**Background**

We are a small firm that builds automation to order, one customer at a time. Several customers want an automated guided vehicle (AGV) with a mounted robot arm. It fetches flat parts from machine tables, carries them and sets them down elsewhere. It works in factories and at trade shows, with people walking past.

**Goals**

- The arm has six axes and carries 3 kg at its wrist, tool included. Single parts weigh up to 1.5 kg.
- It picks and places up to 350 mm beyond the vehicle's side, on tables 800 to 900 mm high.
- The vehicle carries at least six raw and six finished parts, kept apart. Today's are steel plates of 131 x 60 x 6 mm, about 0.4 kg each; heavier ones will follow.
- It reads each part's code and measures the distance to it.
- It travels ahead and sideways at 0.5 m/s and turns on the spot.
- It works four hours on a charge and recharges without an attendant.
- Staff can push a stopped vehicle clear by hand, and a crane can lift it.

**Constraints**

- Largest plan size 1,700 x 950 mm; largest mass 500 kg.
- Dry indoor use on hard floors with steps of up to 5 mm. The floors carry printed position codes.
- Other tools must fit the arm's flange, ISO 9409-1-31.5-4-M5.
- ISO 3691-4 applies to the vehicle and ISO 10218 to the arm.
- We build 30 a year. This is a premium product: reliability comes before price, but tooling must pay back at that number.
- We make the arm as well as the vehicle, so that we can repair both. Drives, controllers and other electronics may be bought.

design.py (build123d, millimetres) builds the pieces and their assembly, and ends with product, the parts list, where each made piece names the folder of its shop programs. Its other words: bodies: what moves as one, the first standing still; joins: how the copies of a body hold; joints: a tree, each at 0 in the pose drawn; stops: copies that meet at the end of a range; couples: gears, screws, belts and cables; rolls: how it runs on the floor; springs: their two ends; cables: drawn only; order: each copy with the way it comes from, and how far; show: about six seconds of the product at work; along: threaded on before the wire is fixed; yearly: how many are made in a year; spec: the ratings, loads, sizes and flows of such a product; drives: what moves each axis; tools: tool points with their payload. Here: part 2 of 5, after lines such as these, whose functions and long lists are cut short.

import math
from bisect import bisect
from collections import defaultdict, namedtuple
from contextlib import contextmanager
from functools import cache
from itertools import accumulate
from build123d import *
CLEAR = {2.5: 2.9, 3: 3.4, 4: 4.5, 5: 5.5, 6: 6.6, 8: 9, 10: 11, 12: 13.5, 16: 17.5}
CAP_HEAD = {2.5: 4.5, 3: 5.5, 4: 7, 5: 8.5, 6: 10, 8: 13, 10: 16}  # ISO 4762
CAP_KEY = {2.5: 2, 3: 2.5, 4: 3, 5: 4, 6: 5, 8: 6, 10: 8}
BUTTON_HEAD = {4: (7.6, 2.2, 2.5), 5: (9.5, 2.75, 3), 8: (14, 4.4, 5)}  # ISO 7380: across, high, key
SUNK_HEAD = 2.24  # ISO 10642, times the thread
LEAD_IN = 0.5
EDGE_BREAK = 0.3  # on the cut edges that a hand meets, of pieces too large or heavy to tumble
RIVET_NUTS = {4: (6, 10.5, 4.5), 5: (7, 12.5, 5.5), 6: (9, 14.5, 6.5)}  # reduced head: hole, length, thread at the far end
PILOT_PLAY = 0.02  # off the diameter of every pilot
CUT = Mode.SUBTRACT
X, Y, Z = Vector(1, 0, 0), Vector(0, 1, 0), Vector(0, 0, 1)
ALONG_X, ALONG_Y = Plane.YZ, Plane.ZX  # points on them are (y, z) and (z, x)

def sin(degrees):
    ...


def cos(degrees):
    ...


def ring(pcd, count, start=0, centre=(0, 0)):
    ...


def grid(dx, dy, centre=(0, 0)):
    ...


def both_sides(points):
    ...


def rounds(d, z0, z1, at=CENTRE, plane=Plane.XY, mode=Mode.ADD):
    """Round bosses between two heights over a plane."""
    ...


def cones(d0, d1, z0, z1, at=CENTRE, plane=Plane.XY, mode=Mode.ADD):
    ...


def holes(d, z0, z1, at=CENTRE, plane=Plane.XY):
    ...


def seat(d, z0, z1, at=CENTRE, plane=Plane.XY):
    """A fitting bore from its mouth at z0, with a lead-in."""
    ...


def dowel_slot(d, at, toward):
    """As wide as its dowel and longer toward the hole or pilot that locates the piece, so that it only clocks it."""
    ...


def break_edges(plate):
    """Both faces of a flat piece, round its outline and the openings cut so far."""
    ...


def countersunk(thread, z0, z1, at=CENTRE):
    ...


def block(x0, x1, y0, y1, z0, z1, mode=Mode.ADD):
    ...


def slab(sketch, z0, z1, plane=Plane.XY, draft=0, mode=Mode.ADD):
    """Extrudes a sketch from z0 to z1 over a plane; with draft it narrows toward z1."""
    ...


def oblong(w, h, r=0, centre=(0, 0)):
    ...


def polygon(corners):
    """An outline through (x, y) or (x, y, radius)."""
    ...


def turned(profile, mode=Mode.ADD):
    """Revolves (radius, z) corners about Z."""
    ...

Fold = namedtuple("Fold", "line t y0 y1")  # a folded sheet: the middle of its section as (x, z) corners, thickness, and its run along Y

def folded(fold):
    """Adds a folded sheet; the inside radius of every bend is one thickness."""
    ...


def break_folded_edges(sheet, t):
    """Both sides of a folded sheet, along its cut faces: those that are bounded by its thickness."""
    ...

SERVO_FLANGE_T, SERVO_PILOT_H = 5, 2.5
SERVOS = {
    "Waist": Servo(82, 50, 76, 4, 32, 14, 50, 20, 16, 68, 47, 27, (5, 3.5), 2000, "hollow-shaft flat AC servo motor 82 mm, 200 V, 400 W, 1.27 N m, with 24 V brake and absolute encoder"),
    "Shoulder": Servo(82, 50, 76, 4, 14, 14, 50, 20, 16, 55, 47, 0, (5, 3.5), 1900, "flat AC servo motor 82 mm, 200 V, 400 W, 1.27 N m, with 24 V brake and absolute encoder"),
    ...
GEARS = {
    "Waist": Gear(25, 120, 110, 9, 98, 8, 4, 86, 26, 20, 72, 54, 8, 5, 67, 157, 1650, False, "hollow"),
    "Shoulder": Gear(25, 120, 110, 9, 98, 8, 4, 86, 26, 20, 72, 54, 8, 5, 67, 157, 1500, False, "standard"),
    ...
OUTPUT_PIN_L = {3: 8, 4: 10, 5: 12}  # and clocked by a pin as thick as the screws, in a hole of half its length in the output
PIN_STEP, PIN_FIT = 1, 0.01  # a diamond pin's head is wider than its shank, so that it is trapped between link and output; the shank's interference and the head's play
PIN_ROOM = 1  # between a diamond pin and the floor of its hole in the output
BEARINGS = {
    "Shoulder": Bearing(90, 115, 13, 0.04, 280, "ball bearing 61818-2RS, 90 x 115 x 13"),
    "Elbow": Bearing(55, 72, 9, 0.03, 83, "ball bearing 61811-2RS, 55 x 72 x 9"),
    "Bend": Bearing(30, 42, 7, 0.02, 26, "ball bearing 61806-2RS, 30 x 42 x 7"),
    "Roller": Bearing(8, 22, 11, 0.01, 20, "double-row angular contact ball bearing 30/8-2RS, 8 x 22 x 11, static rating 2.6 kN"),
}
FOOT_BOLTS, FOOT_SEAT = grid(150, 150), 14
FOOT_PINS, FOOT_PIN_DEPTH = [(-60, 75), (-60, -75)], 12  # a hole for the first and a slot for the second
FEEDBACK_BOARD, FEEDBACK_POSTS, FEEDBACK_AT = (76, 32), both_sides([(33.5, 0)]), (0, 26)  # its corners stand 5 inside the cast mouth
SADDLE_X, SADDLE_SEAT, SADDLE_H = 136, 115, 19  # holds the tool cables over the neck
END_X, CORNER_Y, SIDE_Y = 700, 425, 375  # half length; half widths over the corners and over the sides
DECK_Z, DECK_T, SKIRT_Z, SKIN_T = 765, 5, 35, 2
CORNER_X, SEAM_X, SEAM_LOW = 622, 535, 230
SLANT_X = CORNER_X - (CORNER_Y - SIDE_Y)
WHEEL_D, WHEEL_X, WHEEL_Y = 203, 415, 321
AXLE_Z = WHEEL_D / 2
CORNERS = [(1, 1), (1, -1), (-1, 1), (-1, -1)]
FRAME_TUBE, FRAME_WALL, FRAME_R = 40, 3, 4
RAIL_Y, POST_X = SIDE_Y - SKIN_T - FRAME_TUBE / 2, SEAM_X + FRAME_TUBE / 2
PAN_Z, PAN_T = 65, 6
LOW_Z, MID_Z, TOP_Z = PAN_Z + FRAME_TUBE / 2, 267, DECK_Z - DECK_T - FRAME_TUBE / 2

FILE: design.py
LOW_RAIL_L, MID_CROSS_X, ARM_BEAM_X = 600, 235, 110
CROSS_L = 2 * RAIL_Y - FRAME_TUBE
PANEL_SCREW_X, LOW_SCREW_X, COWL_SCREW_Z = (-460, -153, 153, 460), 232, (MID_Z, 505)
SHELF_SCREW_X = (-400, 0, 400)
EYE_X, LIFT_BLOCK_L = 615, 65
ARM_AT = (0, 274)
ARM_PLATE, ARM_PLATE_AT, ARM_PLATE_T = (260, 250), (0, 242), 12
ARM_PLATE_BOLTS, BEAM_BOSS_D = grid(2 * ARM_BEAM_X, 150, (0, 235)), 20
VENT_HOLE = 4.5
BUMPER, BUMPER_X, BUMPER_Z, BUMPER_HOLE = (40, 60), END_X - SKIN_T - 21, 75, 14  # a beam 1 behind each end panel takes a bump to the posts
STUB_L = BUMPER_X - BUMPER[0] / 2 - POST_X - FRAME_TUBE / 2
SILL_W, SILL_T, SILL_HALF, SILL_PORT = 60, 12, SIDE_Y - SKIN_T, 26


def frame_tube(length, sides=(), tops=(), bosses=(), vented=False):
    """A square tube along X. sides: for M5 rivet nuts in its -y wall; tops: for M6 ones in its top; bosses: holes right through."""
    half = FRAME_TUBE / 2
    with BuildPart() as tube:
        slab(oblong(FRAME_TUBE, FRAME_TUBE, FRAME_R), -length / 2, length / 2, ALONG_X)
        slab(oblong(FRAME_TUBE - 2 * FRAME_WALL, FRAME_TUBE - 2 * FRAME_WALL, FRAME_R - FRAME_WALL), -length / 2, length / 2, ALONG_X, mode=CUT)
        if sides:
            seat(RIVET_NUTS[5][0], -half, 0, [(0, x) for x in sides], ALONG_Y)
        if tops:
            seat(RIVET_NUTS[6][0], half, 0, [(x, 0) for x in tops])
        if bosses:
            holes(BEAM_BOSS_D, -half, half, [(x, 0) for x in bosses])
        if vented:
            holes(VENT_HOLE, -half, 0)
    return tube.part


POST_L, STRUT_L = TOP_Z - FRAME_TUBE / 2 - PAN_Z, MID_Z - LOW_Z - FRAME_TUBE


@cache
def make_post():
    return frame_tube(POST_L, sides=[z - PAN_Z - POST_L / 2 for z in COWL_SCREW_Z])


@cache
def make_strut():
    return frame_tube(STRUT_L, vented=True)


@cache
def make_top_rail():
    return frame_tube(2 * POST_X + FRAME_TUBE, sides=[-POST_X, *PANEL_SCREW_X, POST_X])


@cache
def make_middle_rail():
    return frame_tube(2 * SEAM_X, sides=PANEL_SCREW_X, tops=SHELF_SCREW_X)


@cache
def make_low_rail():
    return frame_tube(LOW_RAIL_L, sides=[-LOW_SCREW_X, LOW_SCREW_X])


@cache
def make_cross_rail():
    return frame_tube(CROSS_L, vented=True)


@cache
def make_arm_beam():
    return frame_tube(CROSS_L, bosses=sorted({y for _, y in ARM_PLATE_BOLTS}))


@cache
def make_bumper_stub():
    return frame_tube(STUB_L, vented=True)


@cache
def make_bumper_beam():
    (deep, high), z = BUMPER, SWITCH_Z - BUMPER_Z
    with BuildPart() as beam:
        slab(oblong(high, deep, FRAME_R), -SILL_HALF, SILL_HALF, ALONG_Y)
        slab(oblong(high - 2 * FRAME_WALL, deep - 2 * FRAME_WALL, FRAME_R - FRAME_WALL), -SILL_HALF, SILL_HALF, ALONG_Y, mode=CUT)
        holes(BUMPER_HOLE, 0, deep / 2, [(y, z) for y, _ in STRIP_SCREWS], ALONG_X)
        holes(BUMPER_HOLE, -deep / 2, deep / 2, [(STRIP_LEAD[0], z)], ALONG_X)
    return beam.part


@cache
def make_beam_boss():
    """Welded through the beam, so that the arm's bolts do not crush the tube."""
    with BuildPart() as boss:
        rounds(BEAM_BOSS_D - 0.1, -FRAME_TUBE / 2, FRAME_TUBE / 2)
        chamfer(boss.edges().filter_by(GeomType.CIRCLE), LEAD_IN)
        holes(10, -FRAME_TUBE / 2, FRAME_TUBE / 2)
    return boss.part


@cache
def make_lifting_block():
    with BuildPart() as lug:
        block(0, LIFT_BLOCK_L, -FRAME_TUBE / 2, FRAME_TUBE / 2, -FRAME_TUBE / 2, FRAME_TUBE / 2)
        holes(16, -FRAME_TUBE / 2, FRAME_TUBE / 2, [(EYE_X - POST_X - FRAME_TUBE / 2, 0)])
    return lug.part


# ---------------------------------------------------------------- mecanum wheel
ROLLERS, ROLLER_ANGLE, ROLLER_ORBIT = 8, 45, 79
ROLLER_HALF, TREAD_END_R, TREAD_LIP = 50, 15.4, 0.6  # the tread's arc keeps the wheel's outline round, and runs on past the point where the next roller takes over
CORE_END_D, CORE_D, CORE_BORE, CORE_SLOPE = 26, 33, 13, (44, 16)
KEY_GROOVES, KEY_GROOVE_W = [(15.3, 8), (13.2, 30)], 4.15  # (radius of the floor, near flank): the tread is bonded to the core, and keyed in these against the thrust
CORE_RELIEF = 18  # keeps the seat's shoulder off the seal
AXLE_D, AXLE_L, AXLE_THREAD, NUT_SEAT = 8, 115, 11, 58.5  # an extra long shoulder screw with the head and thread of ISO 7379
ROLLER_SPACER_D, ROLLER_SPACER_WALL = 12, 1.8  # it yields at 13 kN, and the nut is tightened to 8 N m, 6.7 kN
AXLE_HOLE, ROLLER_PLAY = 8.2, 0.05  # the play at each end lets a roller in, and the nut takes it up
PLATE_D, PLATE_IN, PLATE_OUT = 190, 28, 50
DISH_D, DISH_FLOOR_D, DISH_Z = 124, 110, 46
ROLLER_POCKETS = [(23, 40), (19.5, 46), (17.5, ROLLER_HALF + 1)]  # (half width, floor along the roller)
RING_BOSS_D, NUT_POCKET_R = 11, 9
HUB_D, HUB_SPIGOT, HUB_BORE, KEY_W, KEYWAY_TO = 74, 42, 30, 8, 18.3
HUB_SCREWS, HUB_THREAD = ring(58, 8, 22.5), 18
HUB_PIN, HUB_PIN_DEPTH = [(-31, 0)], 7  # two dowels in one reamed hole clock the plates to the hub, so that the axle holes line up
END_WASHER_D, END_WASHER_T = 36, 6


def roller_place(k, hand):
    """Roller k on a wheel whose axle is Z: its own Z is its axis, its X points away from the axle."""
    return Rot(0, 0, 360 * k / ROLLERS) * Pos(ROLLER_ORBIT, 0, 0) * Rot(-hand * ROLLER_ANGLE, 0, 0)


def open_pocket(r):
    """A pocket round a roller's axis that opens to the rim."""
    with BuildSketch() as outline:
        SlotCenterPoint((20, 0), (0, 0), 2 * r)
    return outline.sketch


def wheel_plate(hand):
    with BuildPart() as pockets:
        for r, floor in ROLLER_POCKETS:
            slab(open_pocket(r), 5, floor)
        holes(RING_BOSS_D, ROLLER_HALF + ROLLER_PLAY, ROLLER_HALF + 1)
        rounds(AXLE_HOLE, ROLLER_HALF, NUT_SEAT)
        slab(open_pocket(NUT_POCKET_R), NUT_SEAT, 90)
    with BuildPart() as plate:
        turned([(HUB_SPIGOT / 2, PLATE_IN + LEAD_IN), (HUB_SPIGOT / 2 + LEAD_IN, PLATE_IN), (PLATE_D / 2, PLATE_IN), (PLATE_D / 2, PLATE_OUT - 1), (PLATE_D / 2 - 1, PLATE_OUT),
                (DISH_D / 2, PLATE_OUT), (DISH_FLOOR_D / 2, DISH_Z), (HUB_SPIGOT / 2, DISH_Z)])
        holes(CLEAR[6], PLATE_IN, DISH_Z, HUB_SCREWS)
        holes(11, DISH_Z - 6.5, DISH_Z, HUB_SCREWS)
        holes(6, PLATE_IN, PLATE_IN + HUB_PIN_DEPTH, HUB_PIN)
        with Locations(*[roller_place(k, hand) for k in range(ROLLERS)]):
            add(pockets.part, mode=CUT)
    return plate.part


@cache
def make_right_wheel_plate():
    return wheel_plate(1)


@cache
def make_left_wheel_plate():
    return wheel_plate(-1)


@cache
def make_wheel_hub():
    r, bore = HUB_SPIGOT / 2 - 0.02, HUB_BORE / 2
    half = [(HUB_D / 2, PLATE_IN), (r, PLATE_IN), (r, DISH_Z - LEAD_IN), (r - LEAD_IN, DISH_Z), (bore + LEAD_IN, DISH_Z), (bore, DISH_Z - LEAD_IN)]
    with BuildPart() as hub:
        turned(half + [(x, -z) for x, z in half[::-1]])
        block(0, KEYWAY_TO, -KEY_W / 2, KEY_W / 2, -DISH_Z, DISH_Z, CUT)
        for side in (-1, 1):
            holes(6, side * PLATE_IN, side * (PLATE_IN - HUB_THREAD), HUB_SCREWS)
        holes(6, -PLATE_IN, PLATE_IN, HUB_PIN)
    return hub.part


@cache
def make_end_washer():
    with BuildPart() as washer:
        rounds(END_WASHER_D, 0, END_WASHER_T)
        countersunk(8, END_WASHER_T, 0)
    return washer.part


CORE_SKIN = [(CORE_END_D / 2, ROLLER_HALF), (CORE_END_D / 2, CORE_SLOPE[0]), (CORE_D / 2, CORE_SLOPE[1])]
CORE_SEAT_R = (BEARINGS["Roller"].od - BEARINGS["Roller"].press) / 2
CORE_SHOULDER = ROLLER_HALF - BEARINGS["Roller"].width - 0.1  # the spacer sets the bearings apart, so no clamp load passes the balls
CORE_SEAT = [(CORE_SEAT_R + LEAD_IN, ROLLER_HALF), (CORE_SEAT_R, ROLLER_HALF - LEAD_IN), (CORE_SEAT_R, CORE_SHOULDER), (CORE_RELIEF / 2, CORE_SHOULDER), (CORE_RELIEF / 2, CORE_SHOULDER - 1)]


@cache
def make_roller_core():
    half = [(CORE_BORE / 2, CORE_SEAT[-1][1]), *CORE_SEAT[::-1], *CORE_SKIN]
    with BuildPart() as core:
        turned(half + [(x, -z) for x, z in half[::-1]])
        for r, near in KEY_GROOVES:
            for end in (-1, 1):
                turned([(r, end * near), (CORE_D, end * near), (CORE_D, end * (near + KEY_GROOVE_W)), (r, end * (near + KEY_GROOVE_W))], CUT)
    return core.part


@cache
def make_roller_tread():
    top, bottom = (TREAD_END_R, ROLLER_HALF), (TREAD_END_R, -ROLLER_HALF)
    with BuildPart() as tread:
        with BuildSketch(Plane.XZ) as profile:
            with BuildLine():
                Polyline(top, (CORE_END_D / 2, ROLLER_HALF), (CORE_END_D / 2, -ROLLER_HALF), bottom)
                ThreePointArc(bottom, (AXLE_Z - ROLLER_ORBIT, 0), top)
            make_face()
            fillet(profile.vertices().group_by(Axis.X)[-1], TREAD_LIP)
        revolve(axis=Axis.Z)
        add(make_roller_core(), mode=CUT)
    return tread.part


@cache
def make_roller_spacer():
    half = ROLLER_HALF - BEARINGS["Roller"].width
    with BuildPart() as spacer:
        rounds(ROLLER_SPACER_D, -half, half)
        holes(ROLLER_SPACER_D - 2 * ROLLER_SPACER_WALL, -half, half)
    return spacer.part


# ---------------------------------------------------------------- swing arm and spring
SWING_L, SPRING_L = 150, 280  # from the pivot to the axle and to the spring
PIVOT_X, SPRING_X = WHEEL_X - SWING_L, WHEEL_X - SWING_L + SPRING_L
SWING_Y, SWING_T, SWING_EYE_R, SWING_BOSS_R, SWING_TAIL, SWING_NECK = 246, 40, 22, 58, 20, 45
PLANET_D, PLANET_L, PLANET_PILOT, PLANET_SEAT, PLANET_RATIO = 94, 88, 56, 2, 50
PLANET_SCREWS = ring(78, 4, 45)
PIVOT_D, BUSH_OD, BUSH_L, BUSH_FLANGE = 16, 18, 17, 24
SEAT_W, SEAT_LUG, SEAT_GAP, SEAT_BASE = 60, 20, SWING_T + 2.4, 10
SEAT_H = AXLE_Z - PAN_Z + 22
SEAT_HALF = SEAT_GAP / 2 + SEAT_LUG
SEAT_BOLTS, SEAT_THREAD = grid(40, SEAT_GAP + SEAT_LUG), 19
SEAT_PINS, SEAT_PIN_DEPTH = [(0, side * (SEAT_GAP + SEAT_LUG) / 2) for side in (-1, 1)], 11  # two dowels in the bottom plate set each wheel's toe, one in a hole and one in a slot
KEEPER, KEEPER_T, KEEPER_DROP, KEEPER_GROOVE = (44, 16), 4, 14, 12
KEEPER_SCREWS = both_sides([(14, 0)])
SPRING_OD, SPRING_WIRE, SPRING_FITTED, SPRING_FREE, SPRING_COILS = 35, 5, 70, 89, 7.5
SPRING_Z = AXLE_Z + SWING_TAIL / 2
SPRING_CAP_D, SPRING_CAP_T, SPRING_CAP_BORE, SPRING_NOSE_D, BUMP_GAP, ROD_HOLE = 38, 5, 12.5, 22, 15, 15
SWING_RANGE = (0, 2.9)


def swing_outline():
    tail, end = SWING_TAIL / 2, SPRING_L + 22
    with BuildSketch() as outline:
        with BuildLine():
            a, b = (0, SWING_EYE_R), (SWING_NECK, SWING_EYE_R)
            rise = math.asin(SWING_BOSS_R / math.dist(b, (SWING_L, 0))) - math.atan2(SWING_EYE_R, SWING_L - SWING_NECK)
            c = (SWING_L - SWING_BOSS_R * math.sin(rise), SWING_BOSS_R * math.cos(rise))
            d = (SWING_L + SWING_BOSS_R * sin(45), SWING_BOSS_R * cos(45))
            e = (d[0] + d[1] - tail, tail)
            a2, b2, c2, d2, e2 = [(x, -y) for x, y in (a, b, c, d, e)]
            ThreePointArc(a2, (-SWING_EYE_R, 0), a)
            Polyline(a, b, c)
            RadiusArc(c, d, SWING_BOSS_R)
            Polyline(d, e, (end, tail), (end, -tail), e2, d2)
            RadiusArc(d2, c2, SWING_BOSS_R)
            Polyline(c2, b2, a2)
        make_face()
        fillet([v for v in outline.vertices() if min(abs(v.X - b[0]), abs(v.X - e[0])) < 0.01], 20)
    return outline.sketch


@cache
def make_swing_arm():
    half, axle = SWING_T / 2, [(SWING_L, 0)]
    screws = [(SWING_L + x, y) for x, y in PLANET_SCREWS]
    with BuildPart() as arm:
        slab(swing_outline(), -half, half)
        break_edges(arm)
        seat(BUSH_OD, -half, half)
        holes(PLANET_D + 2, -half, PLANET_SEAT, axle)
        seat(PLANET_PILOT, PLANET_SEAT, half, axle)
        holes(CLEAR[8], PLANET_SEAT, half, screws)
        holes(14, half - 8.5, half, screws)
        holes(ROD_HOLE, -SWING_TAIL, SWING_TAIL, [(0, SPRING_L)], ALONG_Y)
    return arm.part


@cache
def make_hinge_seat():
    pivot = AXLE_Z - PAN_Z
    with BuildPart() as clevis:
        block(-SEAT_W / 2, SEAT_W / 2, -SEAT_HALF, SEAT_HALF, 0, SEAT_H)
        block(-SEAT_W / 2, SEAT_W / 2, -SEAT_GAP / 2, SEAT_GAP / 2, SEAT_BASE, SEAT_H, CUT)
        seat(PIVOT_D, -SEAT_HALF, SEAT_HALF, [(pivot, 0)], ALONG_Y)
        holes(8, 0, SEAT_THREAD, SEAT_BOLTS)
        holes(6, 0, SEAT_PIN_DEPTH, SEAT_PINS[:1])
        slab(dowel_slot(6, SEAT_PINS[1], SEAT_PINS[0]), 0, SEAT_PIN_DEPTH, mode=CUT)
        holes(5, -SEAT_HALF, -SEAT_HALF + 12, [(pivot + KEEPER_DROP, x) for x, _ in KEEPER_SCREWS], ALONG_Y)
    return clevis.part


@cache
def make_pivot_pin():
    r, length, groove = PIVOT_D / 2 - 0.02, 2 * SEAT_HALF, KEEPER_T + 0.15
    with BuildPart() as pin:
        turned([(0, -length), (r - 1, -length), (r, 1 - length), (r, 0), (KEEPER_GROOVE / 2, 0), (KEEPER_GROOVE / 2, groove), (r, groove), (r, groove + 3), (r - 1, groove + 4), (0, groove + 4)])
    return pin.part


@cache
def make_keeper():
    with BuildPart() as keeper:
        slab(oblong(KEEPER[0], KEEPER[1] - 0.4, 2), 0, KEEPER_T)
        holes(CLEAR[5], 0, KEEPER_T, KEEPER_SCREWS)
    return keeper.part


@cache
def make_wheel_spring():  # a coil spring, drawn as its envelope
    with BuildPart() as spring:
        rounds(SPRING_OD, 0, SPRING_FITTED)
        holes(SPRING_OD - 2 * SPRING_WIRE, 0, SPRING_FITTED)
    return spring.part


@cache
def make_spring_cap():
    nose, bore, r = BUMP_GAP - SPRING_FITTED, SPRING_CAP_BORE / 2, SPRING_NOSE_D / 2
    with BuildPart() as cap:
        turned([(bore, nose), (r - 1, nose), (r, nose + 1), (r, 0), (SPRING_CAP_D / 2, 0), (SPRING_CAP_D / 2, SPRING_CAP_T), (bore, SPRING_CAP_T)])
    return cap.part


# ---------------------------------------------------------------- electrical units and what carries them
Unit = namedtuple("Unit", "at size screw grams finish name")
UNIT_FOOT, UNIT_FOOT_T = 18, 2
SHELF_T = 3
SHELF_Z = MID_Z + FRAME_TUBE / 2 + SHELF_T
SHELF_UNITS = {
    "Arm controller": Unit([(285, -20)], (440, 450, 310), 6, 28000, "black paint", "six-axis robot controller with servo drives, emergency and protective stop inputs and safe position output, 230 V, 3 kVA"),
    "Inverter": Unit([(-340, -236)], (320, 200, 130), 5, 11000, "#2b5c9c paint", "sine inverter 48 V to 230 V, 3 kVA, with 16 A output breaker and earth leakage trip"),
    "Computer": Unit([(-400, 270)], (200, 130, 65), 5, 2200, "dark grey paint", "fanless industrial computer with radio, inertial sensor and digital outputs, 24 V 40 W"),
    "Wheel driver": Unit([(-MID_CROSS_X - 80 * k, 10) for k in range(4)], (40, 120, 130), 4, 650, "black paint", "servo driver 48 V, 15 A, 30 A peak, with 24 V logic and brake supply, brake release input, safe torque off and safe speed"),
    "Converter": Unit([(-180, 280)], (160, 100, 45), 4, 750, "aluminium", "DC converter 48 V to 24 V, 15 A"),
    "Distribution block": Unit([(-20, -290)], (54, 80, 50), 4, 320, "light grey plastic", "covered two-pole distribution block 160 A"),
    "Contactor": Unit([(-20, -180)], (60, 70, 70), 4, 480, "black plastic", "contactor 48 V DC, 100 A, coil 24 V, with mirror contact"),
    "Precharge unit": Unit([(-125, -40)], (40, 60, 40), 4, 150, "aluminium", "precharge unit 48 V, with 22 ohm resistor and 24 V relay"),
    "Fuse box": Unit([(-113, -250)], (50, 110, 45), 4, 260, "black plastic", "covered fuse box 58 V DC, with fuses 4 x 20 A, 1 x 15 A and 2 x 3 A"),
    "Safety relay": Unit([(-15, -55)], (70, 110, 115), 4, 520, "yellow plastic", "configurable safety controller 24 V, with two-channel, scanner and 8.2 kohm safety edge inputs, delayed safe outputs and two 4 A relays"),
}
PAN_UNITS = {
    "Floor reader": Unit([(-140, -285)], (70, 70, 55), 5, 300, "black paint", "floor code reader with lamp, 24 V 6 W"),
}
SHELF_PORTS, SHELF_PORT_D = [(-350, 135), (-130, -120), (-20, 285)], 70
DUCT, DUCT_WALL, DUCT_END = 40, 2, 520
DUCTS = {-1: (330, -95), 1: (490, 262)}  # toward each end: length, and y
POWER_BOARD, POWER_BOARD_AT, BOARD_T, STANDOFF_L = (142, 70), (-122, 40), 1.6, 10
POWER_POSTS = grid(132, 60)
POWER_OUTLETS = [(-63, 0)] + [(x, y) for y in (28, -28) for x in range(-49, 50, 14)]  # the inlet, then sixteen fused outlets
RUNNER, RUNNER_X, RUNNER_Y, RUNNER_THREAD = (12, FRAME_TUBE), 206, (-250, RAIL_Y - FRAME_TUBE / 2), 16  # level with the low rail, over which the battery's tray slides out to +y
TRAY_W, TRAY_Y, TRAY_T, TRAY_Z = 452, (-240, 330), 6, PAN_Z + RUNNER[1]
TRAY_STUD_Y, TRAY_SCREW_Y, TRAY_SLOT, TRAY_SLEEVE = -226, 310, 11, (6.4, 10, 7)  # its far edge slides under two washers, and two screws lock it
TRAY_WINDOWS = [(150, 340, (-95, -10)), (150, 340, (95, -10)), (340, 50, (0, 255)), (130, 28, (0, 304))]  # the last is the grip
BATTERY, BATTERY_AT, BATTERY_Z = (420, 400, 120), (0, -10), TRAY_Z + TRAY_T
BATTERY_FOOT, BATTERY_FOOT_HOLE = (360, 24, 3), 10  # wide holes under wide washers take 2 of error each way
BATTERY_SCREWS = grid(300, BATTERY[1] + BATTERY_FOOT[1], BATTERY_AT)
PLUG_AT, PLUG, PLUG_SCREWS = (SHELF_PORTS[2][0], 60), (96, 36, 45), both_sides([(56, 0)])  # on the pack's +y face
EARTH_AT = (-330, 115)
FAN, FAN_T, FAN_SCREWS, GUARD_T = 120, 25, grid(105, 105), 2
FANS_AT = [(-20, 160), (-150, 160)]  # they draw from the vent slots and blow up through the shelf, and the air leaves by the hatch
CHARGER_AT, CHARGER, CHARGE_STROKE = (-335, 0), (50, 50, 130), 35  # down to the floor; on the centre line, so that the vehicle docks end on, behind a contact strip, with the floor plate between its wheels
CHARGER_SCREWS = grid(72, 32)
CHARGE_BLOCK, CONTACT, CONTACT_X, CONTACT_TRAVEL = (200, 60, 14), (60, 40, 6), 62, 3
CHARGE_BLOCK_Z = SKIRT_Z + CONTACT[2] + CONTACT_TRAVEL
CONTACT_SCREWS, CONTACT_SEAT, CONTACT_GUIDE = both_sides([(18, 0)]), 7, 8.3
CONTACT_SLEEVE = (5.3, 8, CONTACT_SEAT + CONTACT_TRAVEL)
CONTACT_SPRING_OD, CONTACT_SPRING_WIRE, CONTACT_SPRING_FITTED, CONTACT_SPRING_FREE, CONTACT_SPRING_COILS = 16, 1.4, 14, 20, 4  # 19 to 28 N
CONTACT_POCKET = CONTACT_SPRING_FITTED - CONTACT_TRAVEL
ROD_FLATS, ROD_SLOT, ROD_SLOT_DEPTH, ROD_SCREW_SEAT = 11.9, (12, 26), 4, 4.5  # the rod's flats keep the block from turning
READER_PORT, CHARGE_PORT_D = 50, 18
VENT_Z = 167


def unit_screws(unit, at=(0, 0)):
    return grid(unit.size[0] + UNIT_FOOT + 2, unit.size[1] - 20, at)


def duct_middle(sx):
    return sx * (DUCT_END - DUCTS[sx][0] / 2), DUCTS[sx][1]


def duct_screws(length, at=(0, 0)):
    return [(at[0] + side * (length / 2 - 80), at[1]) for side in (-1, 1)]


def fan_screws():
    return [(cx + x, cy + y) for cx, cy in FANS_AT for x, y in FAN_SCREWS]


def at_charger(points):
    """The charger lies across the vehicle."""
    return [(CHARGER_AT[0] - y, CHARGER_AT[1] + x) for x, y in points]


def under_seat(sx, sy, points):
    return [(sx * PIVOT_X + x, sy * SWING_Y + y) for x, y in points]


@cache
def make_bottom_plate():
    edge, reader = SIDE_Y - SKIN_T, PAN_UNITS["Floor reader"]
    near, far, inner = WHEEL_X - 112, WHEEL_X + 112, SWING_Y + PLANET_SEAT - PLANET_L - 8
    quarter = [(POST_X + 25, edge), (far, edge), (far, SWING_Y + 22), (WHEEL_X + 85, SWING_Y + 22), (WHEEL_X + 85, SWING_Y - 26), (WHEEL_X + 56, SWING_Y - 26), (WHEEL_X + 56, inner, 6),
               (WHEEL_X - 56, inner, 6), (WHEEL_X - 56, SWING_Y - 26), (near, SWING_Y - 26), (near, edge)]
    half = quarter + [(-x, *rest) for x, *rest in quarter[::-1]]
    with BuildPart() as plate:
        slab(polygon(half + [(-x, -y, *r) for x, y, *r in half]), 0, PAN_T)
        holes(READER_PORT, 0, PAN_T, reader.at)
        holes(CHARGE_PORT_D, 0, PAN_T, at_charger([(x, 0) for x in (-CONTACT_X, 0, CONTACT_X)]))
        break_edges(plate)
        holes(CLEAR[8], 0, PAN_T, [p for corner in CORNERS for p in under_seat(*corner, SEAT_BOLTS)])
        holes(6, 0, PAN_T, [p for corner in CORNERS for p in under_seat(*corner, SEAT_PINS)])
        holes(CLEAR[12], 0, PAN_T, grid(2 * SPRING_X, 2 * SWING_Y))
        holes(5, 0, PAN_T, [EARTH_AT] + at_charger(CHARGER_SCREWS) + unit_screws(reader, reader.at[0]))
    return plate.part


@cache
def make_sill():
    """Welded under the bottom plate; it carries a pair of hinge seats or spring rods to the frame, at 70 MPa under a threefold wheel load."""
    with BuildPart() as sill:
        block(-SILL_W / 2, SILL_W / 2, -SILL_HALF, SILL_HALF, 0, SILL_T)
        holes(CLEAR[8], 0, SILL_T, [(x, side * SWING_Y + y) for side in (-1, 1) for x, y in SEAT_BOLTS + SEAT_PINS])
        holes(SILL_PORT, 0, SILL_T, [(0, side * SWING_Y) for side in (-1, 1)])
        break_edges(sill)
    return sill.part


def shelf_nuts(thread):
    ducts = [p for sx, (length, _) in DUCTS.items() for p in duct_screws(length, duct_middle(sx))]
    return (ducts + fan_screws() if thread == 4 else []) + [p for unit in SHELF_UNITS.values() if unit.screw == thread for at in unit.at for p in unit_screws(unit, at)]


@cache
def make_shelf():
    with BuildPart() as shelf:
        slab(oblong(2 * SEAM_X - 14, 2 * (SIDE_Y - SKIN_T) - 4, 6), 0, SHELF_T)
        holes(CLEAR[6], 0, SHELF_T, [(x, side * RAIL_Y) for x in SHELF_SCREW_X for side in (-1, 1)])
        holes(SHELF_PORT_D, 0, SHELF_T, SHELF_PORTS)
        with BuildSketch():  # a grille under each fan keeps fingers out
            for y in range(-50, 51, 10):
                with Locations(*[(cx, cy + y) for cx, cy in FANS_AT]):
                    SlotOverall(round(2 * math.sqrt((FAN / 2 - 2) ** 2 - y ** 2)) - 4, 7)
        extrude(amount=SHELF_T, mode=CUT)
        for thread, (hole, *_) in RIVET_NUTS.items():
            seat(hole, SHELF_T, 0, shelf_nuts(thread))
        holes(3, 0, SHELF_T, [(POWER_BOARD_AT[0] + x, POWER_BOARD_AT[1] + y) for x, y in POWER_POSTS])
    return shelf.part


@cache
def make_battery_runner():
    w, h = RUNNER
    with BuildPart() as runner:
        block(-w / 2, w / 2, *RUNNER_Y, 0, h)
        holes(6, h, h - RUNNER_THREAD, [(0, TRAY_STUD_Y), (0, TRAY_SCREW_Y)])
    return runner.part


@cache
def make_battery_tray():
    far, near = TRAY_Y
    with BuildPart() as tray:
        with BuildSketch():
            with Locations((0, (far + near) / 2)):
                RectangleRounded(TRAY_W, near - far, 5)
            for w, h, at in TRAY_WINDOWS:
                with Locations(at):
                    RectangleRounded(w, h, 12, mode=CUT)
            for x in (-RUNNER_X, RUNNER_X):
                SlotCenterPoint((x, far), (x, TRAY_STUD_Y + 1), TRAY_SLOT, mode=CUT)
                with Locations((x, far)):
                    RegularPolygon(TRAY_SLOT, 4, mode=CUT)  # lead-in
        extrude(amount=TRAY_T)
        holes(6, 0, TRAY_T, BATTERY_SCREWS)
        holes(CLEAR[6], 0, TRAY_T, both_sides([(RUNNER_X, TRAY_SCREW_Y)]))
    return tray.part


@cache
def make_charging_block():
    t, springs_at = CHARGE_BLOCK[2], both_sides([(CONTACT_X, 0)])
    guides = both_sides([(CONTACT_X + x, y) for x, y in CONTACT_SCREWS])
    with BuildPart() as carrier:
        slab(oblong(*CHARGE_BLOCK[:2], 6), 0, t)
        slab(oblong(*ROD_SLOT, 4), t - ROD_SLOT_DEPTH, t, mode=CUT)
        holes(CLEAR[8], 0, t)
        holes(18, 0, ROD_SCREW_SEAT)
        holes(12, 0, t, springs_at)
        holes(CONTACT_SPRING_OD + 1, 0, CONTACT_POCKET, springs_at)
        holes(CONTACT_GUIDE, 0, t, guides)
        holes(11, CONTACT_SEAT, t, guides)
    return carrier.part


@cache
def make_contact_spring():  # a coil spring, drawn as its envelope
    with BuildPart() as spring:
        rounds(CONTACT_SPRING_OD, 0, CONTACT_SPRING_FITTED)
        holes(CONTACT_SPRING_OD - 2 * CONTACT_SPRING_WIRE, 0, CONTACT_SPRING_FITTED)
    return spring.part


@cache
def make_charging_contact():
    with BuildPart() as contact:
        slab(oblong(*CONTACT[:2], 5), 0, CONTACT[2])
        holes(5, 0, CONTACT[2], CONTACT_SCREWS)
    return contact.part

@cache
def make_power_board():
    with BuildPart() as board:
        slab(oblong(*POWER_BOARD), 0, BOARD_T)
        holes(3.2, 0, BOARD_T, POWER_POSTS)
    return board.part


@cache
def make_feedback_board():
    with BuildPart() as board:
        slab(oblong(*FEEDBACK_BOARD), 0, BOARD_T)
        holes(3.2, 0, BOARD_T, FEEDBACK_POSTS)
    return board.part


# ---------------------------------------------------------------- side panels, drawn with y up
ARCH_R, ARCH_Z = 101, 98
VENT_SLOT, VENT_PITCH, VENT_ROWS = (34, 4), (43.5, 15), (9, 8, 9, 8, 9)
HANDLE_X, HANDLE_Z, HANDLE, HANDLE_CUP, HANDLE_DEPTH, HANDLE_T = 433, 460, (116, 136), (96, 116), 26, 4
HANDLE_SCREWS = grid(105, 125)
HATCH_AT, HATCH = (391, 531), (154, 198)
SKIRT_NOTCH = (224, 29)
MIDDLE_SCREWS = {-1: [(x, MID_Z) for x in PANEL_SCREW_X], 1: both_sides([(PANEL_SCREW_X[-1], MID_Z)])}  # on the hatch's side and on the arm's
PANEL_SCREWS = {sy: [(x, TOP_Z) for x in PANEL_SCREW_X] + middle + both_sides([(LOW_SCREW_X, LOW_Z)]) for sy, middle in MIDDLE_SCREWS.items()}
PANEL_HOLE = 6.6  # wide for M5, so that panels and cowls can be lined up on the weldment
TOP_EDGE = DECK_Z - DECK_T


def side_panel(handles, hatch):
    half = [(SEAM_X - 1, SKIRT_Z), (SEAM_X - 1, SEAM_LOW), (SEAM_X - 3, SEAM_LOW), (SEAM_X - 3, TOP_EDGE)]
    with BuildPart() as panel:
        slab(polygon(half + [(-x, y) for x, y in half[::-1]]), 0, SKIN_T)
        with BuildSketch():
            with Locations(*both_sides([(WHEEL_X, ARCH_Z - 50)])):
                SlotCenterToCenter(100, 2 * ARCH_R, rotation=90)
            for row, count in enumerate(VENT_ROWS):
                with Locations((0, VENT_Z + (row - 2) * VENT_PITCH[1])), GridLocations(VENT_PITCH[0], 0, count, 1):
                    SlotOverall(*VENT_SLOT)
            with Locations(*[(x, HANDLE_Z) for x in handles]):
                RectangleRounded(HANDLE_CUP[0] + 1, HANDLE_CUP[1] + 1, 6)
            if hatch:
                with Locations(HATCH_AT):
                    RectangleRounded(*HATCH, 2)
                with Locations((0, SKIRT_Z)):
                    Rectangle(SKIRT_NOTCH[0], 2 * SKIRT_NOTCH[1])
        extrude(amount=SKIN_T, mode=CUT)
        break_edges(panel)
        holes(CLEAR[4], 0, SKIN_T, [(x + dx, HANDLE_Z + dz) for x in handles for dx, dz in HANDLE_SCREWS])
        holes(PANEL_HOLE, 0, SKIN_T, PANEL_SCREWS[-1 if hatch else 1])
    return panel.part


@cache
def make_hatch_side_panel():
    return side_panel([-HANDLE_X], True)


@cache
def make_arm_side_panel():
    return side_panel([-HANDLE_X, HANDLE_X], False)


@cache
def make_recessed_handle():
    w, h = HANDLE_CUP
    with BuildPart() as handle:
        slab(oblong(*HANDLE, 5), 0, HANDLE_T)
        fillet(handle.faces().sort_by(Axis.Z)[-1].edges(), 1)
        slab(oblong(w, h, 6), -HANDLE_DEPTH, 0)
        slab(oblong(w - 6, h - 6, 4), 3 - HANDLE_DEPTH, HANDLE_T, mode=CUT)
        slab(oblong(10, 14, 4, (HANDLE_T - 6, 0)), -h / 2 + 3, h / 2 - 3, ALONG_Y)
        holes(CLEAR[4], 0, HANDLE_T, HANDLE_SCREWS)
    return handle.part


# ---------------------------------------------------------------- end cowls
SLOT_Z, SLOT_H, SLOT_FROM_X, SLOT_FROM_Y = 150, 30, 588, 172
NICHE_HALF, NICHE_LIP, NICHE_BACK = 225, 615, 578
CONSOLE_AT, CONSOLE_SLOPE, CONSOLE_L = (END_X - 3, NICHE_LIP + 2), 50, 185
DISPLAY_AT, DISPLAY, DISPLAY_CUT = (-110, 90), (204, 150), (176, 126)
DISPLAY_SCREWS = grid(190, 138, DISPLAY_AT)
STOP_AT, KEY_AT, START_AT, BUTTON_HOLE = (180, 135), (35, 135), (95, 135), 22.3
WHEEL_RELEASE_AT, ARM_RELEASE_AT = (115, 80), (155, 80)
SOUNDER_AT = (135, 40)  # warns before the vehicle or the arm moves
CHARGE_SOCKET_AT, CHARGE_SOCKET_D, CHARGE_SOCKET_DEPTH = (190, 45), 30, 40
BREAKER_AT, BREAKER, BREAKER_SCREWS = (45, 55), (64, 64, 72), grid(48, 48)
STRIP_Z, STRIP_L, STRIP_WALL = 66, 820, 4
SWITCH_Z = STRIP_Z - 5  # of carrier, switch and screws, in line with the strip's nose
STRIP_SCREWS = [(y, 0) for y in (-360, -180, 0, 180, 360)]
STRIP_LEAD, STRIP_LEAD_D = (90, 0), 8
STRIP_SECTION = [(0, -20, 1), (62, -20, 8), (62, 2, 9), (0, 24, 1)]
# The thin walls of the rear chamber fold first, and a nib taller than the switch closes it after 1.5; the front chamber then gives 35 more
STRIP_HOLLOWS = [[(4, -18, 1), (19, -18, 1), (19, -13, 1), (14.5, -13, 1), (14.5, 7, 1), (19, 7, 1), (19, 15.1, 1), (4, 20.5, 1)], [(23, -16, 1), (58, -16, 4), (58, -0.8, 5), (23, 11.6, 1)]]
CARRIER = (25, 5)
SCANNER_AT, SCANNER, SCANNER_Z, SCANNER_PLATE_T = (667, 392), 60, 245, 3  # out in the corner, from where it looks along the side and the end
SCANNER_SCREWS = grid(44, 44, SCANNER_AT)
MIDDLE = SKIN_T / 2
CORNER_LINE = [(SEAM_X, SIDE_Y - MIDDLE), (SLANT_X, SIDE_Y - MIDDLE), (CORNER_X, CORNER_Y - MIDDLE), (END_X - SKIN_T, CORNER_Y - MIDDLE)]
CORNER_FOLD, SLOTTED_FOLD = Fold(CORNER_LINE, SKIN_T, SKIRT_Z, TOP_EDGE), Fold(CORNER_LINE, SKIN_T, -TOP_EDGE, -SKIRT_Z)
CONSOLE_FOLD = Fold([(MIDDLE - NICHE_HALF, 100), (MIDDLE - NICHE_HALF, -MIDDLE), (NICHE_HALF - MIDDLE, -MIDDLE), (NICHE_HALF - MIDDLE, 100)], SKIN_T, 0, CONSOLE_L)


@cache
def make_corner_cover():
    with BuildPart() as cover:
        folded(CORNER_FOLD)
        break_folded_edges(cover, SKIN_T)
        holes(PANEL_HOLE, SIDE_Y - SKIN_T, SIDE_Y, [(POST_X, z) for z in (*COWL_SCREW_Z, TOP_Z)])
    return cover.part


@cache
def make_slotted_corner_cover():
    with BuildPart() as cover:
        folded(SLOTTED_FOLD)
        start = SIDE_Y - MIDDLE + SLOT_FROM_X - SLANT_X
        slab(polygon([(SLOT_FROM_X - 10, start + 10), (SLOT_FROM_X + 10, start - 10), (END_X, start - 10), (END_X, CORNER_Y + 5), (SLOT_FROM_X - 10, CORNER_Y + 5)]), SLOT_Z, SLOT_Z + SLOT_H, Plane.XZ, mode=CUT)
        break_folded_edges(cover, SKIN_T)
        holes(PANEL_HOLE, SIDE_Y - SKIN_T, SIDE_Y, [(POST_X, -z) for z in (*COWL_SCREW_Z, TOP_Z)])
    return cover.part


def end_panel(niche):
    with BuildPart() as panel:
        block(-CORNER_Y, CORNER_Y, SKIRT_Z, TOP_EDGE, 0, SKIN_T)
        block(SLOT_FROM_Y, CORNER_Y, SLOT_Z, SLOT_Z + SLOT_H, 0, SKIN_T, CUT)
        if niche:
            block(-NICHE_HALF, NICHE_HALF, NICHE_LIP, TOP_EDGE, 0, SKIN_T, CUT)
        break_edges(panel)
        holes(CLEAR[4], 0, SKIN_T, [(y, SWITCH_Z) for y, _ in STRIP_SCREWS])
        holes(STRIP_LEAD_D, 0, SKIN_T, [(STRIP_LEAD[0], SWITCH_Z)])
    return panel.part


@cache
def make_end_panel():
    return end_panel(False)


@cache
def make_console_end_panel():
    return end_panel(True)


def corner_outline(inner):
    """A level plate that fills the slotted corner, inward as far as y = inner."""
    x, y = END_X - SKIN_T, CORNER_Y - SKIN_T
    return polygon([(x, y), (CORNER_X + 1.5, y), (SLOT_FROM_X + 2, y - CORNER_X + SLOT_FROM_X + 0.5), (SLOT_FROM_X + 2, inner, 5), (x, inner)])


@cache
def make_slot_floor():
    with BuildPart() as floor:
        slab(corner_outline(SLOT_FROM_Y - 8), 0, SKIN_T)
    return floor.part


@cache
def make_scanner_plate():
    with BuildPart() as plate:
        slab(corner_outline(SCANNER_AT[1] - SCANNER / 2 - 5), 0, SCANNER_PLATE_T)
        holes(CLEAR[4], 0, SCANNER_PLATE_T, SCANNER_SCREWS)
    return plate.part


@cache
def make_console():
    rise, s, c = DECK_Z - CONSOLE_AT[1], sin(CONSOLE_SLOPE), cos(CONSOLE_SLOPE)
    out = END_X - CONSOLE_AT[0]
    cheek = [(0, -SKIN_T), (0, out / s), (rise * s - out * c, rise * c + out * s), (CONSOLE_L, (rise - CONSOLE_L * s) / c), (CONSOLE_L, -SKIN_T)]
    with BuildPart() as console:
        folded(CONSOLE_FOLD)
        slab(polygon(cheek), -NICHE_HALF, NICHE_HALF, ALONG_X, mode=Mode.INTERSECT)
        slab(oblong(DISPLAY_CUT[0] + 1, DISPLAY_CUT[1] + 1, 2, DISPLAY_AT), -SKIN_T, 0, mode=CUT)
        break_folded_edges(console, SKIN_T)
        holes(CLEAR[4], -SKIN_T, 0, DISPLAY_SCREWS)
        holes(BUTTON_HOLE, -SKIN_T, 0, [STOP_AT, KEY_AT, START_AT, WHEEL_RELEASE_AT, ARM_RELEASE_AT, SOUNDER_AT, BREAKER_AT])
        holes(CHARGE_SOCKET_D + 0.5, -SKIN_T, 0, [CHARGE_SOCKET_AT])
        holes(CLEAR[4], -SKIN_T, 0, [(BREAKER_AT[0] + x, BREAKER_AT[1] + y) for x, y in BREAKER_SCREWS])
    return console.part


@cache
def make_contact_strip():
    with BuildPart() as strip:
        slab(polygon(STRIP_SECTION), -STRIP_L / 2, STRIP_L / 2)
        for hollow in STRIP_HOLLOWS:
            slab(polygon(hollow), -STRIP_L / 2, STRIP_L / 2, mode=CUT)
        holes(CLEAR[4], 0, STRIP_WALL, [(SWITCH_Z - STRIP_Z, -y) for y, _ in STRIP_SCREWS], ALONG_X)
        holes(STRIP_LEAD_D + 6, 0, STRIP_WALL, [(SWITCH_Z - STRIP_Z, -STRIP_LEAD[0])], ALONG_X)
    return strip.part


@cache
def make_strip_cap():
    with BuildPart() as cap:
        slab(polygon(STRIP_SECTION), 0, 2)
    return cap.part


@cache
def make_strip_carrier():
    with BuildPart() as carrier:
        block(1 - STRIP_L / 2, STRIP_L / 2 - 1, -CARRIER[0] / 2, CARRIER[0] / 2, 0, CARRIER[1])
        holes(4, 0, CARRIER[1], STRIP_SCREWS)
        holes(CLEAR[5], 0, CARRIER[1], [STRIP_LEAD])
    return carrier.part


# ---------------------------------------------------------------- deck and racks
DECK_PLATE, DECK_PLATE_X, DECK_PLATE_T = (420, 700), 345, 8
DECK_PLATE_SCREWS = grid(300, 540, (0, 0))
RACK_PLATE, RACK_T, RACK_ROWS = (405, 100), 12, (70, 205, 340)
RACK_FEET, RACK_TIES = both_sides([(120, 0)]), both_sides([(172, 33)])
SPACER_D, SPACER_L = 20, RACK_ROWS[1] - RACK_ROWS[0] - RACK_T
RACK_THREAD, SPACER_THREAD = 18, 20
GLAND_AT, GLAND_PLATE, GLAND_PLATE_T, GLAND_PORT = (0, -95), (84, 84), 6, 60
GLANDS, GLAND_SCREWS = grid(34, 34), grid(72, 72)
GLAND_THREADS = (16, 16, 25, 16)  # for the pendant's lead, the signal cable, the power cable and the two tool cables
GLAND_SIZES = {16: (20, 22, 10.4), 25: (29, 27, 17.8)}  # across flats, height, bore
NEST_X, NEST, NEST_R = (-120, -40, 40, 120), (62, 4.5, 4), 3  # pockets in the top edges hold the workpieces through a stop: length, reach into the plate, depth
WORKPIECE, WORKPIECE_AT = (60, 131, 6), (DECK_PLATE_X + NEST_X[1], (RACK_ROWS[1] + RACK_ROWS[2]) / 2)


@cache
def make_deck():
    side = [(END_X, CORNER_Y), (CORNER_X - 0.4, CORNER_Y, 4), (SLANT_X - 0.4, SIDE_Y, 2)]
    side += [(-x, *rest) for x, *rest in side[::-1]]
    niche = [(END_X, -NICHE_HALF - 0.3), (NICHE_BACK, -NICHE_HALF - 0.3), (NICHE_BACK, NICHE_HALF + 0.3), (END_X, NICHE_HALF + 0.3)]
    with BuildPart() as deck:
        slab(polygon(side + [(-x, -y, *r) for x, y, *r in side] + niche), 0, DECK_T)
        slab(oblong(GLAND_PORT, GLAND_PORT, 8, GLAND_AT), 0, DECK_T, mode=CUT)
        break_edges(deck)
        holes(CLEAR[16], 0, DECK_T, grid(2 * EYE_X, 2 * RAIL_Y))
        holes(CLEAR[10], 0, DECK_T, ARM_PLATE_BOLTS)
        holes(5, 0, DECK_T, both_sides([(DECK_PLATE_X + x, y) for x, y in DECK_PLATE_SCREWS]))
        holes(4, 0, DECK_T, [(GLAND_AT[0] + x, GLAND_AT[1] + y) for x, y in GLAND_SCREWS])
    return deck.part


@cache
def make_deck_plate():
    with BuildPart() as plate:
        slab(oblong(*DECK_PLATE, 12), 0, DECK_PLATE_T)
        break_edges(plate)
        countersunk(5, DECK_PLATE_T, 0, DECK_PLATE_SCREWS)
        countersunk(6, 0, DECK_PLATE_T, [(x, y) for x, _ in RACK_FEET for y in RACK_ROWS])
    return plate.part


def rack_plate(sides):
    with BuildPart() as plate:
        block(-RACK_PLATE[0] / 2, RACK_PLATE[0] / 2, 0, RACK_PLATE[1], -RACK_T / 2, RACK_T / 2)
        for side in sides:
            for x in NEST_X:
                slab(oblong(2 * NEST[1], NEST[0], NEST_R, (side * RACK_T / 2, x)), RACK_PLATE[1] - NEST[2], RACK_PLATE[1], ALONG_Y, mode=CUT)
        chamfer([edge for axis in (Axis.X, Axis.Y, Axis.Z) for end in (0, -1) for edge in plate.faces().sort_by(axis)[end].edges()], EDGE_BREAK)
        holes(CLEAR[8], -RACK_T / 2, RACK_T / 2, RACK_TIES)
        holes(6, 0, RACK_THREAD, [(0, x) for x, _ in RACK_FEET], ALONG_Y)
    return plate.part


@cache
def make_rack_plate():
    return rack_plate([-1])


@cache
def make_middle_rack_plate():
    return rack_plate([-1, 1])


@cache
def make_rack_spacer():
    with BuildPart() as spacer:
        rounds(SPACER_D, 0, SPACER_L)
        chamfer(spacer.edges().filter_by(GeomType.CIRCLE), LEAD_IN)
        holes(8, 0, SPACER_THREAD)
        holes(8, SPACER_L - SPACER_THREAD, SPACER_L)
    return spacer.part


def foot_points(points):
    """Points of the arm's foot on its plate; the base faces +y."""
    return [(ARM_AT[0] - y, ARM_AT[1] + x) for x, y in points]


@cache
def make_arm_plate():
    with BuildPart() as plate:
        slab(oblong(*ARM_PLATE, 6, ARM_PLATE_AT), 0, ARM_PLATE_T)
        break_edges(plate)
        countersunk(10, ARM_PLATE_T, 0, ARM_PLATE_BOLTS)
        holes(10, 0, ARM_PLATE_T, foot_points(FOOT_BOLTS))
        holes(6, 0, ARM_PLATE_T, foot_points(FOOT_PINS))
    return plate.part


@cache
def make_gland_plate():
    with BuildPart() as plate:
        slab(oblong(*GLAND_PLATE, 6), 0, GLAND_PLATE_T)
        for thread, at in zip(GLAND_THREADS, GLANDS):
            holes(thread, 0, GLAND_PLATE_T, [at])
        holes(CLEAR[4], 0, GLAND_PLATE_T, GLAND_SCREWS)
    return plate.part


# ================================================================ bought parts
@cache
def make_screw(standard, d, length):
    """ISO 4762 cap, ISO 7380 button, ISO 10642 countersunk, ISO 4017 hexagon and ISO 4026 set screws, and threaded rod."""
    r, tip = d / 2, min(0.12 * d, 0.6)
    shank = [(0, -length), (r - tip, -length), (r, tip - length)]
    with BuildPart() as screw:
        if standard == "ISO4762":
            turned(shank + [(r, 0), (CAP_HEAD[d] / 2, 0), (CAP_HEAD[d] / 2, 0.9 * d), (0.45 * CAP_HEAD[d], d), (0, d)])
            top, key = d, CAP_KEY[d]
        elif standard == "ISO7380":
            across, top, key = BUTTON_HEAD[d]
            turned(shank + [(r, 0), (across / 2, 0), (across / 2, 0.15 * top), (0.45 * across, 0.4 * top), (0.33 * across, 0.78 * top), (0.2 * across, top), (0, top)])
        elif standard == "ISO10642":
            turned(shank + [(r, r - SUNK_HEAD * r), (SUNK_HEAD * r, 0), (0, 0)])
            top, key = 0, {3: 2, 5: 3, 6: 4, 8: 5, 10: 6}[d]
        else:
            turned(shank + [(r, 0), (0, 0)])
            top, key = 0, d / 2 if standard == "ISO4026" else 0
        if standard == "ISO4017":
            slab(hexagon(1.5 * d), 0, 7.5)
        if key:
            slab(hexagon(key), top - 0.35 * d, top, mode=CUT)
    return screw.part


def hexagon(across):
    with BuildSketch() as outline:
        RegularPolygon(across / 2, 6, major_radius=False)
    return outline.sketch


@cache
def make_nut(d, across, high, flange=0):
    with BuildPart() as nut:
        slab(hexagon(across), 0, high)
        if flange:
            rounds(flange, 0, 1.1)
        holes(d, 0, high)
    return nut.part


@cache
def make_washer(bore, od, t):
    with BuildPart() as washer:
        rounds(od, 0, t)
        holes(bore, 0, t)
    return washer.part


@cache
def make_grommet(d, t):
    """For a hole of diameter d in a sheet t thick."""
    bore, lip, nose = d / 2 - 2, d / 2 + 2, d / 2 + min(2, d / 10)
    with BuildPart() as grommet:
        turned([(bore, 2), (lip, 2, 0.8), (lip, 0), (d / 2, 0), (d / 2, -t), (nose, -t), (nose, -t - 0.8), (d / 2 - 0.5, -t - 2), (bore, -t - 2)])
    return grommet.part


@cache
def make_rivet_nut(thread):  # flush in a chamfered hole; the collar that setting folds up behind the sheet is left off
    hole, length, threaded = RIVET_NUTS[thread]
    r, neck = hole / 2, 0.58 * thread
    with BuildPart() as nut:
        turned([(neck, 0), (r + LEAD_IN, 0), (r, -LEAD_IN), (r, 0.4 - length), (r - 0.4, -length), (thread / 2, -length), (thread / 2, threaded - length), (neck, threaded - length)])
    return nut.part


@cache
def make_cable_saddle():
    with BuildPart() as saddle:
        rounds(4, -6, 0)
        slab(hexagon(7), 0, SADDLE_H - 6)
        slab(oblong(18, 13, 6, (0, SADDLE_H)), -2.5, 2.5, ALONG_X)
        slab(oblong(13, 8, 3.9, (0, SADDLE_H)), -2.5, 2.5, ALONG_X, mode=CUT)
    return saddle.part


TERMINAL_T, TERMINAL_TUBE_AT, TERMINAL_H = 1.6, 6.5, 9


@cache
def make_earth_terminal():  # the lead that comes and the one that goes on are crimped in its tube
    with BuildPart() as terminal:
        rounds(8, 0, TERMINAL_T)
        block(0, TERMINAL_TUBE_AT, -2, 2, 0, TERMINAL_T)
        rounds(4.2, 0, TERMINAL_H, [(TERMINAL_TUBE_AT, 0)])
        holes(4.3, 0, TERMINAL_T)
    return terminal.part


TIE_W, TIE_T, TIE_MOUNT_T, TIE_LOOP_AT, TIE_LOOP = 2.5, 1, 2, (8, 9.5), (4.2, 10.2)
MOTOR_TIE_REACH, MOTOR_TIE_LEAN = 17.3, 25


@cache
def make_tie_mount():
    x, z = TIE_LOOP_AT
    with BuildPart() as mount:
        slab(oblong(16, 8, 2, (x / 2, 0)), 0, TIE_MOUNT_T)
        block(x - 3, x + 3, -4, 4, 0, z - TIE_LOOP[1] / 2)
        slab(oblong(TIE_LOOP[0] + 2 * TIE_T, TIE_LOOP[1] + 2 * TIE_T, 2, (x, z)), -TIE_W / 2, TIE_W / 2, Plane.XZ)
        slab(oblong(*TIE_LOOP, 1, (x, z)), -TIE_W / 2, TIE_W / 2, Plane.XZ, mode=CUT)
        holes(CLEAR[3], 0, TIE_MOUNT_T)
    return mount.part


def tie_outline(grow):
    """Round the flange motor's encoder and the three leads that lie along it."""
    r, reach = SERVOS["Turn"].encoder_d / 2 + grow, MOTOR_TIE_REACH + grow
    x, y = r * cos(MOTOR_TIE_LEAN), -r * sin(MOTOR_TIE_LEAN)
    foot = x - (reach + y) * sin(MOTOR_TIE_LEAN) / cos(MOTOR_TIE_LEAN)
    with BuildSketch() as outline:
        with BuildLine():
            ThreePointArc((x, y), (0, r), (-x, y))
            Polyline((-x, y), (-foot, -reach), (foot, -reach), (x, y))
        make_face()
    return outline.sketch


@cache
def make_cable_tie():
    with BuildPart() as tie:
        slab(tie_outline(TIE_T), 0, TIE_W)
        block(-2.5, 2.5, 0, SERVOS["Turn"].encoder_d / 2 + 4, 0, TIE_W)
        slab(tie_outline(0), 0, TIE_W, mode=CUT)
    return tie.part


@cache
def make_shoulder_screw():
    with BuildPart() as screw:
        rounds(13, 0, 5.5)
        rounds(AXLE_D - 0.03, LEAD_IN - AXLE_L, 0)
        cones(AXLE_D - 0.03, 7, LEAD_IN - AXLE_L, -AXLE_L)
        rounds(6, -AXLE_L - AXLE_THREAD, -AXLE_L)
        slab(hexagon(4), 2.5, 5.5, mode=CUT)
    return screw.part


@cache
def make_dowel(d, length):
    with BuildPart() as pin:
        rounds(d, 0, length)
        chamfer(pin.edges().filter_by(GeomType.CIRCLE), d / 10)
    return pin.part


@cache
def make_diamond_pin(d):
    """A round shank of diameter d over a wider head that is relieved to two lands, which bear along Y."""
    length, head = OUTPUT_PIN_L[d], d + PIN_STEP - PIN_FIT
    shoulder, land = length / 2 - PIN_ROOM, (d + PIN_STEP) / 3
    with BuildPart() as pin:
        rounds(head, 0, shoulder)
        rounds(d + PIN_FIT, shoulder, length)
        ends = pin.edges().filter_by(GeomType.CIRCLE).group_by(Axis.Z)
        chamfer(ends[0] + ends[-1], d / 10)
        for side in (-1, 1):
            relief = [(side * land / 2, head / 2), (side * land, 0), (side * land / 2, -head / 2), (side * head, -head / 2), (side * head, head / 2)]
            slab(polygon(relief), 0, shoulder, mode=CUT)
    return pin.part


@cache
def make_standoff():
    with BuildPart() as post:
        slab(hexagon(5.5), 0, STANDOFF_L)
        rounds(3, -6, 0)
        holes(3, STANDOFF_L - 7, STANDOFF_L)
    return post.part


@cache
def make_eyebolt():  # DIN 580 M16
    with BuildPart() as bolt:
        turned([(0, -27), (6.8, -27), (8, -25.8), (8, 0), (17.5, 0), (17.5, 5), (4, 12), (0, 12)])
        add(split(Location((0, 0, 30.5), (90, 0, 0)) * Solid.make_torus(24.5, 7), Plane.XY.offset(1), mode=Mode.PRIVATE))
    return bolt.part


@cache
def make_bearing_ring(joint, outer):
    bearing = BEARINGS[joint]
    race, play = 0.32 * (bearing.od - bearing.bore), 0.05 * outer
    with BuildPart() as ring_:
        if outer:
            rounds(bearing.od, 0, bearing.width)
        rounds(bearing.bore + race + 2 * play, 0, bearing.width, mode=CUT if outer else Mode.ADD)
        rounds(bearing.od - race + 2 * play, 0.3 * bearing.width - play, 0.7 * bearing.width + play, mode=CUT if outer else Mode.ADD)
        holes(bearing.bore, 0, bearing.width)
    return ring_.part


@cache
def make_bush():
    with BuildPart() as bush:
        turned([(PIVOT_D / 2, 1), (BUSH_FLANGE / 2, 1), (BUSH_FLANGE / 2, 0), (BUSH_OD / 2, 0), (BUSH_OD / 2, 1.6 - BUSH_L), (BUSH_OD / 2 - 0.3, 1 - BUSH_L), (PIVOT_D / 2, 1 - BUSH_L)])
    return bush.part


def servo_length(servo):
    return servo.stator + servo.brake + servo.encoder


def rotor_d(servo):
    return max(0.55 * servo.side, servo.shaft + 7)


SOCKET_H = 8


def keyed_socket(plane, lead, root=0):
    """Takes the plug of a lead; its floor lies on the plane."""
    slab(oblong(lead + 3, lead + 3, 1.5), -root, SOCKET_H, plane)
    slab(oblong(2, 3, 0, (lead / 2 + 1.5, 0)), 0, SOCKET_H - 1, plane)
    holes(lead + 0.6, 0, SOCKET_H, plane=plane)


def servo_socket(joint, n):
    """The power (0) or encoder (1) socket: the part that carries it, and its floor. Each faces the cover or window from which it is plugged."""
    servo, side = SERVOS[joint], 2 * n - 1
    rear, flush = -servo_length(servo), servo.leads[n] / 2 + 1
    return {
        "Wheel": ("encoder", Plane((-servo.encoder_d / 2, 0, rear + 10), Z, -X)) if n else ("stator", Plane((-servo.side / 2, 0, 10 - servo.stator), Z, -X)),
        "Waist": ("encoder", Plane((-servo.encoder_d / 2, 0, rear + 8), Z, -X)) if n else ("brake", Plane((-servo.brake_d / 2, 0, -servo.stator - 10), Z, -X)),
        "Shoulder": ("encoder", Plane((4.5 * side, 0, rear - flush), side * X, -Y)),
        "Elbow": ("encoder", Plane((0, 7.5 * side, rear), X, -Z)),
        "Roll": ("encoder", Plane((0, 13 * side, rear), X, -Z)),
        "Bend": ("encoder", Plane((0, 4 * side, rear - flush), side * Y, -X)),
        "Turn": ("encoder", Plane((-14 * side * sin(17), 14 * cos(17), rear + SOCKET_H), (-side * cos(17), -sin(17), 0), -Z)),
    }[joint]


def servo_sockets(joint, part):
    for n, lead in enumerate(SERVOS[joint].leads):
        carrier, plane = servo_socket(joint, n)
        if carrier == part:
            keyed_socket(plane, lead, 1.5)


@cache
def make_servo_stator(joint):
    servo = SERVOS[joint]
    screws = ring(servo.pcd, 4, 45)
    with BuildPart() as case:
        slab(oblong(servo.side, servo.side), -servo.stator, 0)
        rounds(servo.pcd + CLEAR[servo.screw] + 2, -servo.stator, 0, mode=Mode.INTERSECT)
        holes(CAP_HEAD[servo.screw] + 1.5, -servo.stator, -SERVO_FLANGE_T, screws)
        holes(CLEAR[servo.screw], -SERVO_FLANGE_T, 0, screws)
        rounds(servo.pilot, 0, SERVO_PILOT_H)
        holes(rotor_d(servo) + 1, 7 - servo.stator, -7)
        holes(servo.shaft + 0.1, -servo.stator, SERVO_PILOT_H)
        servo_sockets(joint, "stator")
    return case.part


SHAFT_FLAT = 0.5


def shaft_flat(shaft, z0, z1):
    """The flat that drives a hub, or takes its set screw."""
    block(shaft / 2 - SHAFT_FLAT, shaft / 2, -shaft / 2, shaft / 2, z0, z1, CUT)


@cache
def make_servo_rotor(joint):
    servo = SERVOS[joint]
    rear = -servo_length(servo) + (0 if servo.bore else 4)
    with BuildPart() as rotor:
        rounds(servo.shaft, rear, servo.shaft_l)
        rounds(rotor_d(servo), 7.2 - servo.stator, -7.2)
        shaft_flat(servo.shaft, SERVO_PILOT_H + 1, servo.shaft_l)
        if servo.bore:
            holes(servo.bore, rear, servo.shaft_l)
    return rotor.part


@cache
def make_servo_brake(joint):
    servo = SERVOS[joint]
    with BuildPart() as brake:
        rounds(servo.brake_d, -servo.stator - servo.brake, -servo.stator)
        holes(servo.shaft + 0.6, -servo.stator - servo.brake, -servo.stator)
        servo_sockets(joint, "brake")
    return brake.part


@cache
def make_servo_encoder(joint):
    servo = SERVOS[joint]
    rear = -servo_length(servo)
    with BuildPart() as encoder:
        rounds(servo.encoder_d, rear, rear + servo.encoder)
        fillet(encoder.edges().sort_by(Axis.Z)[0], 2)
        holes(servo.shaft + 0.6, rear + (0 if servo.bore else 3), rear + servo.encoder)
        servo_sockets(joint, "encoder")
    return encoder.part


def gear_inside(joint):
    """The flexspline's diameter, the inner face of the rear wall, and the underside of the output disc."""
    gear = GEARS[joint]
    return min(0.72 * gear.body, gear.out_d - PILOT_PLAY), 3 - gear.depth, gear.out_z - 1.5 * gear.out_screw - 3
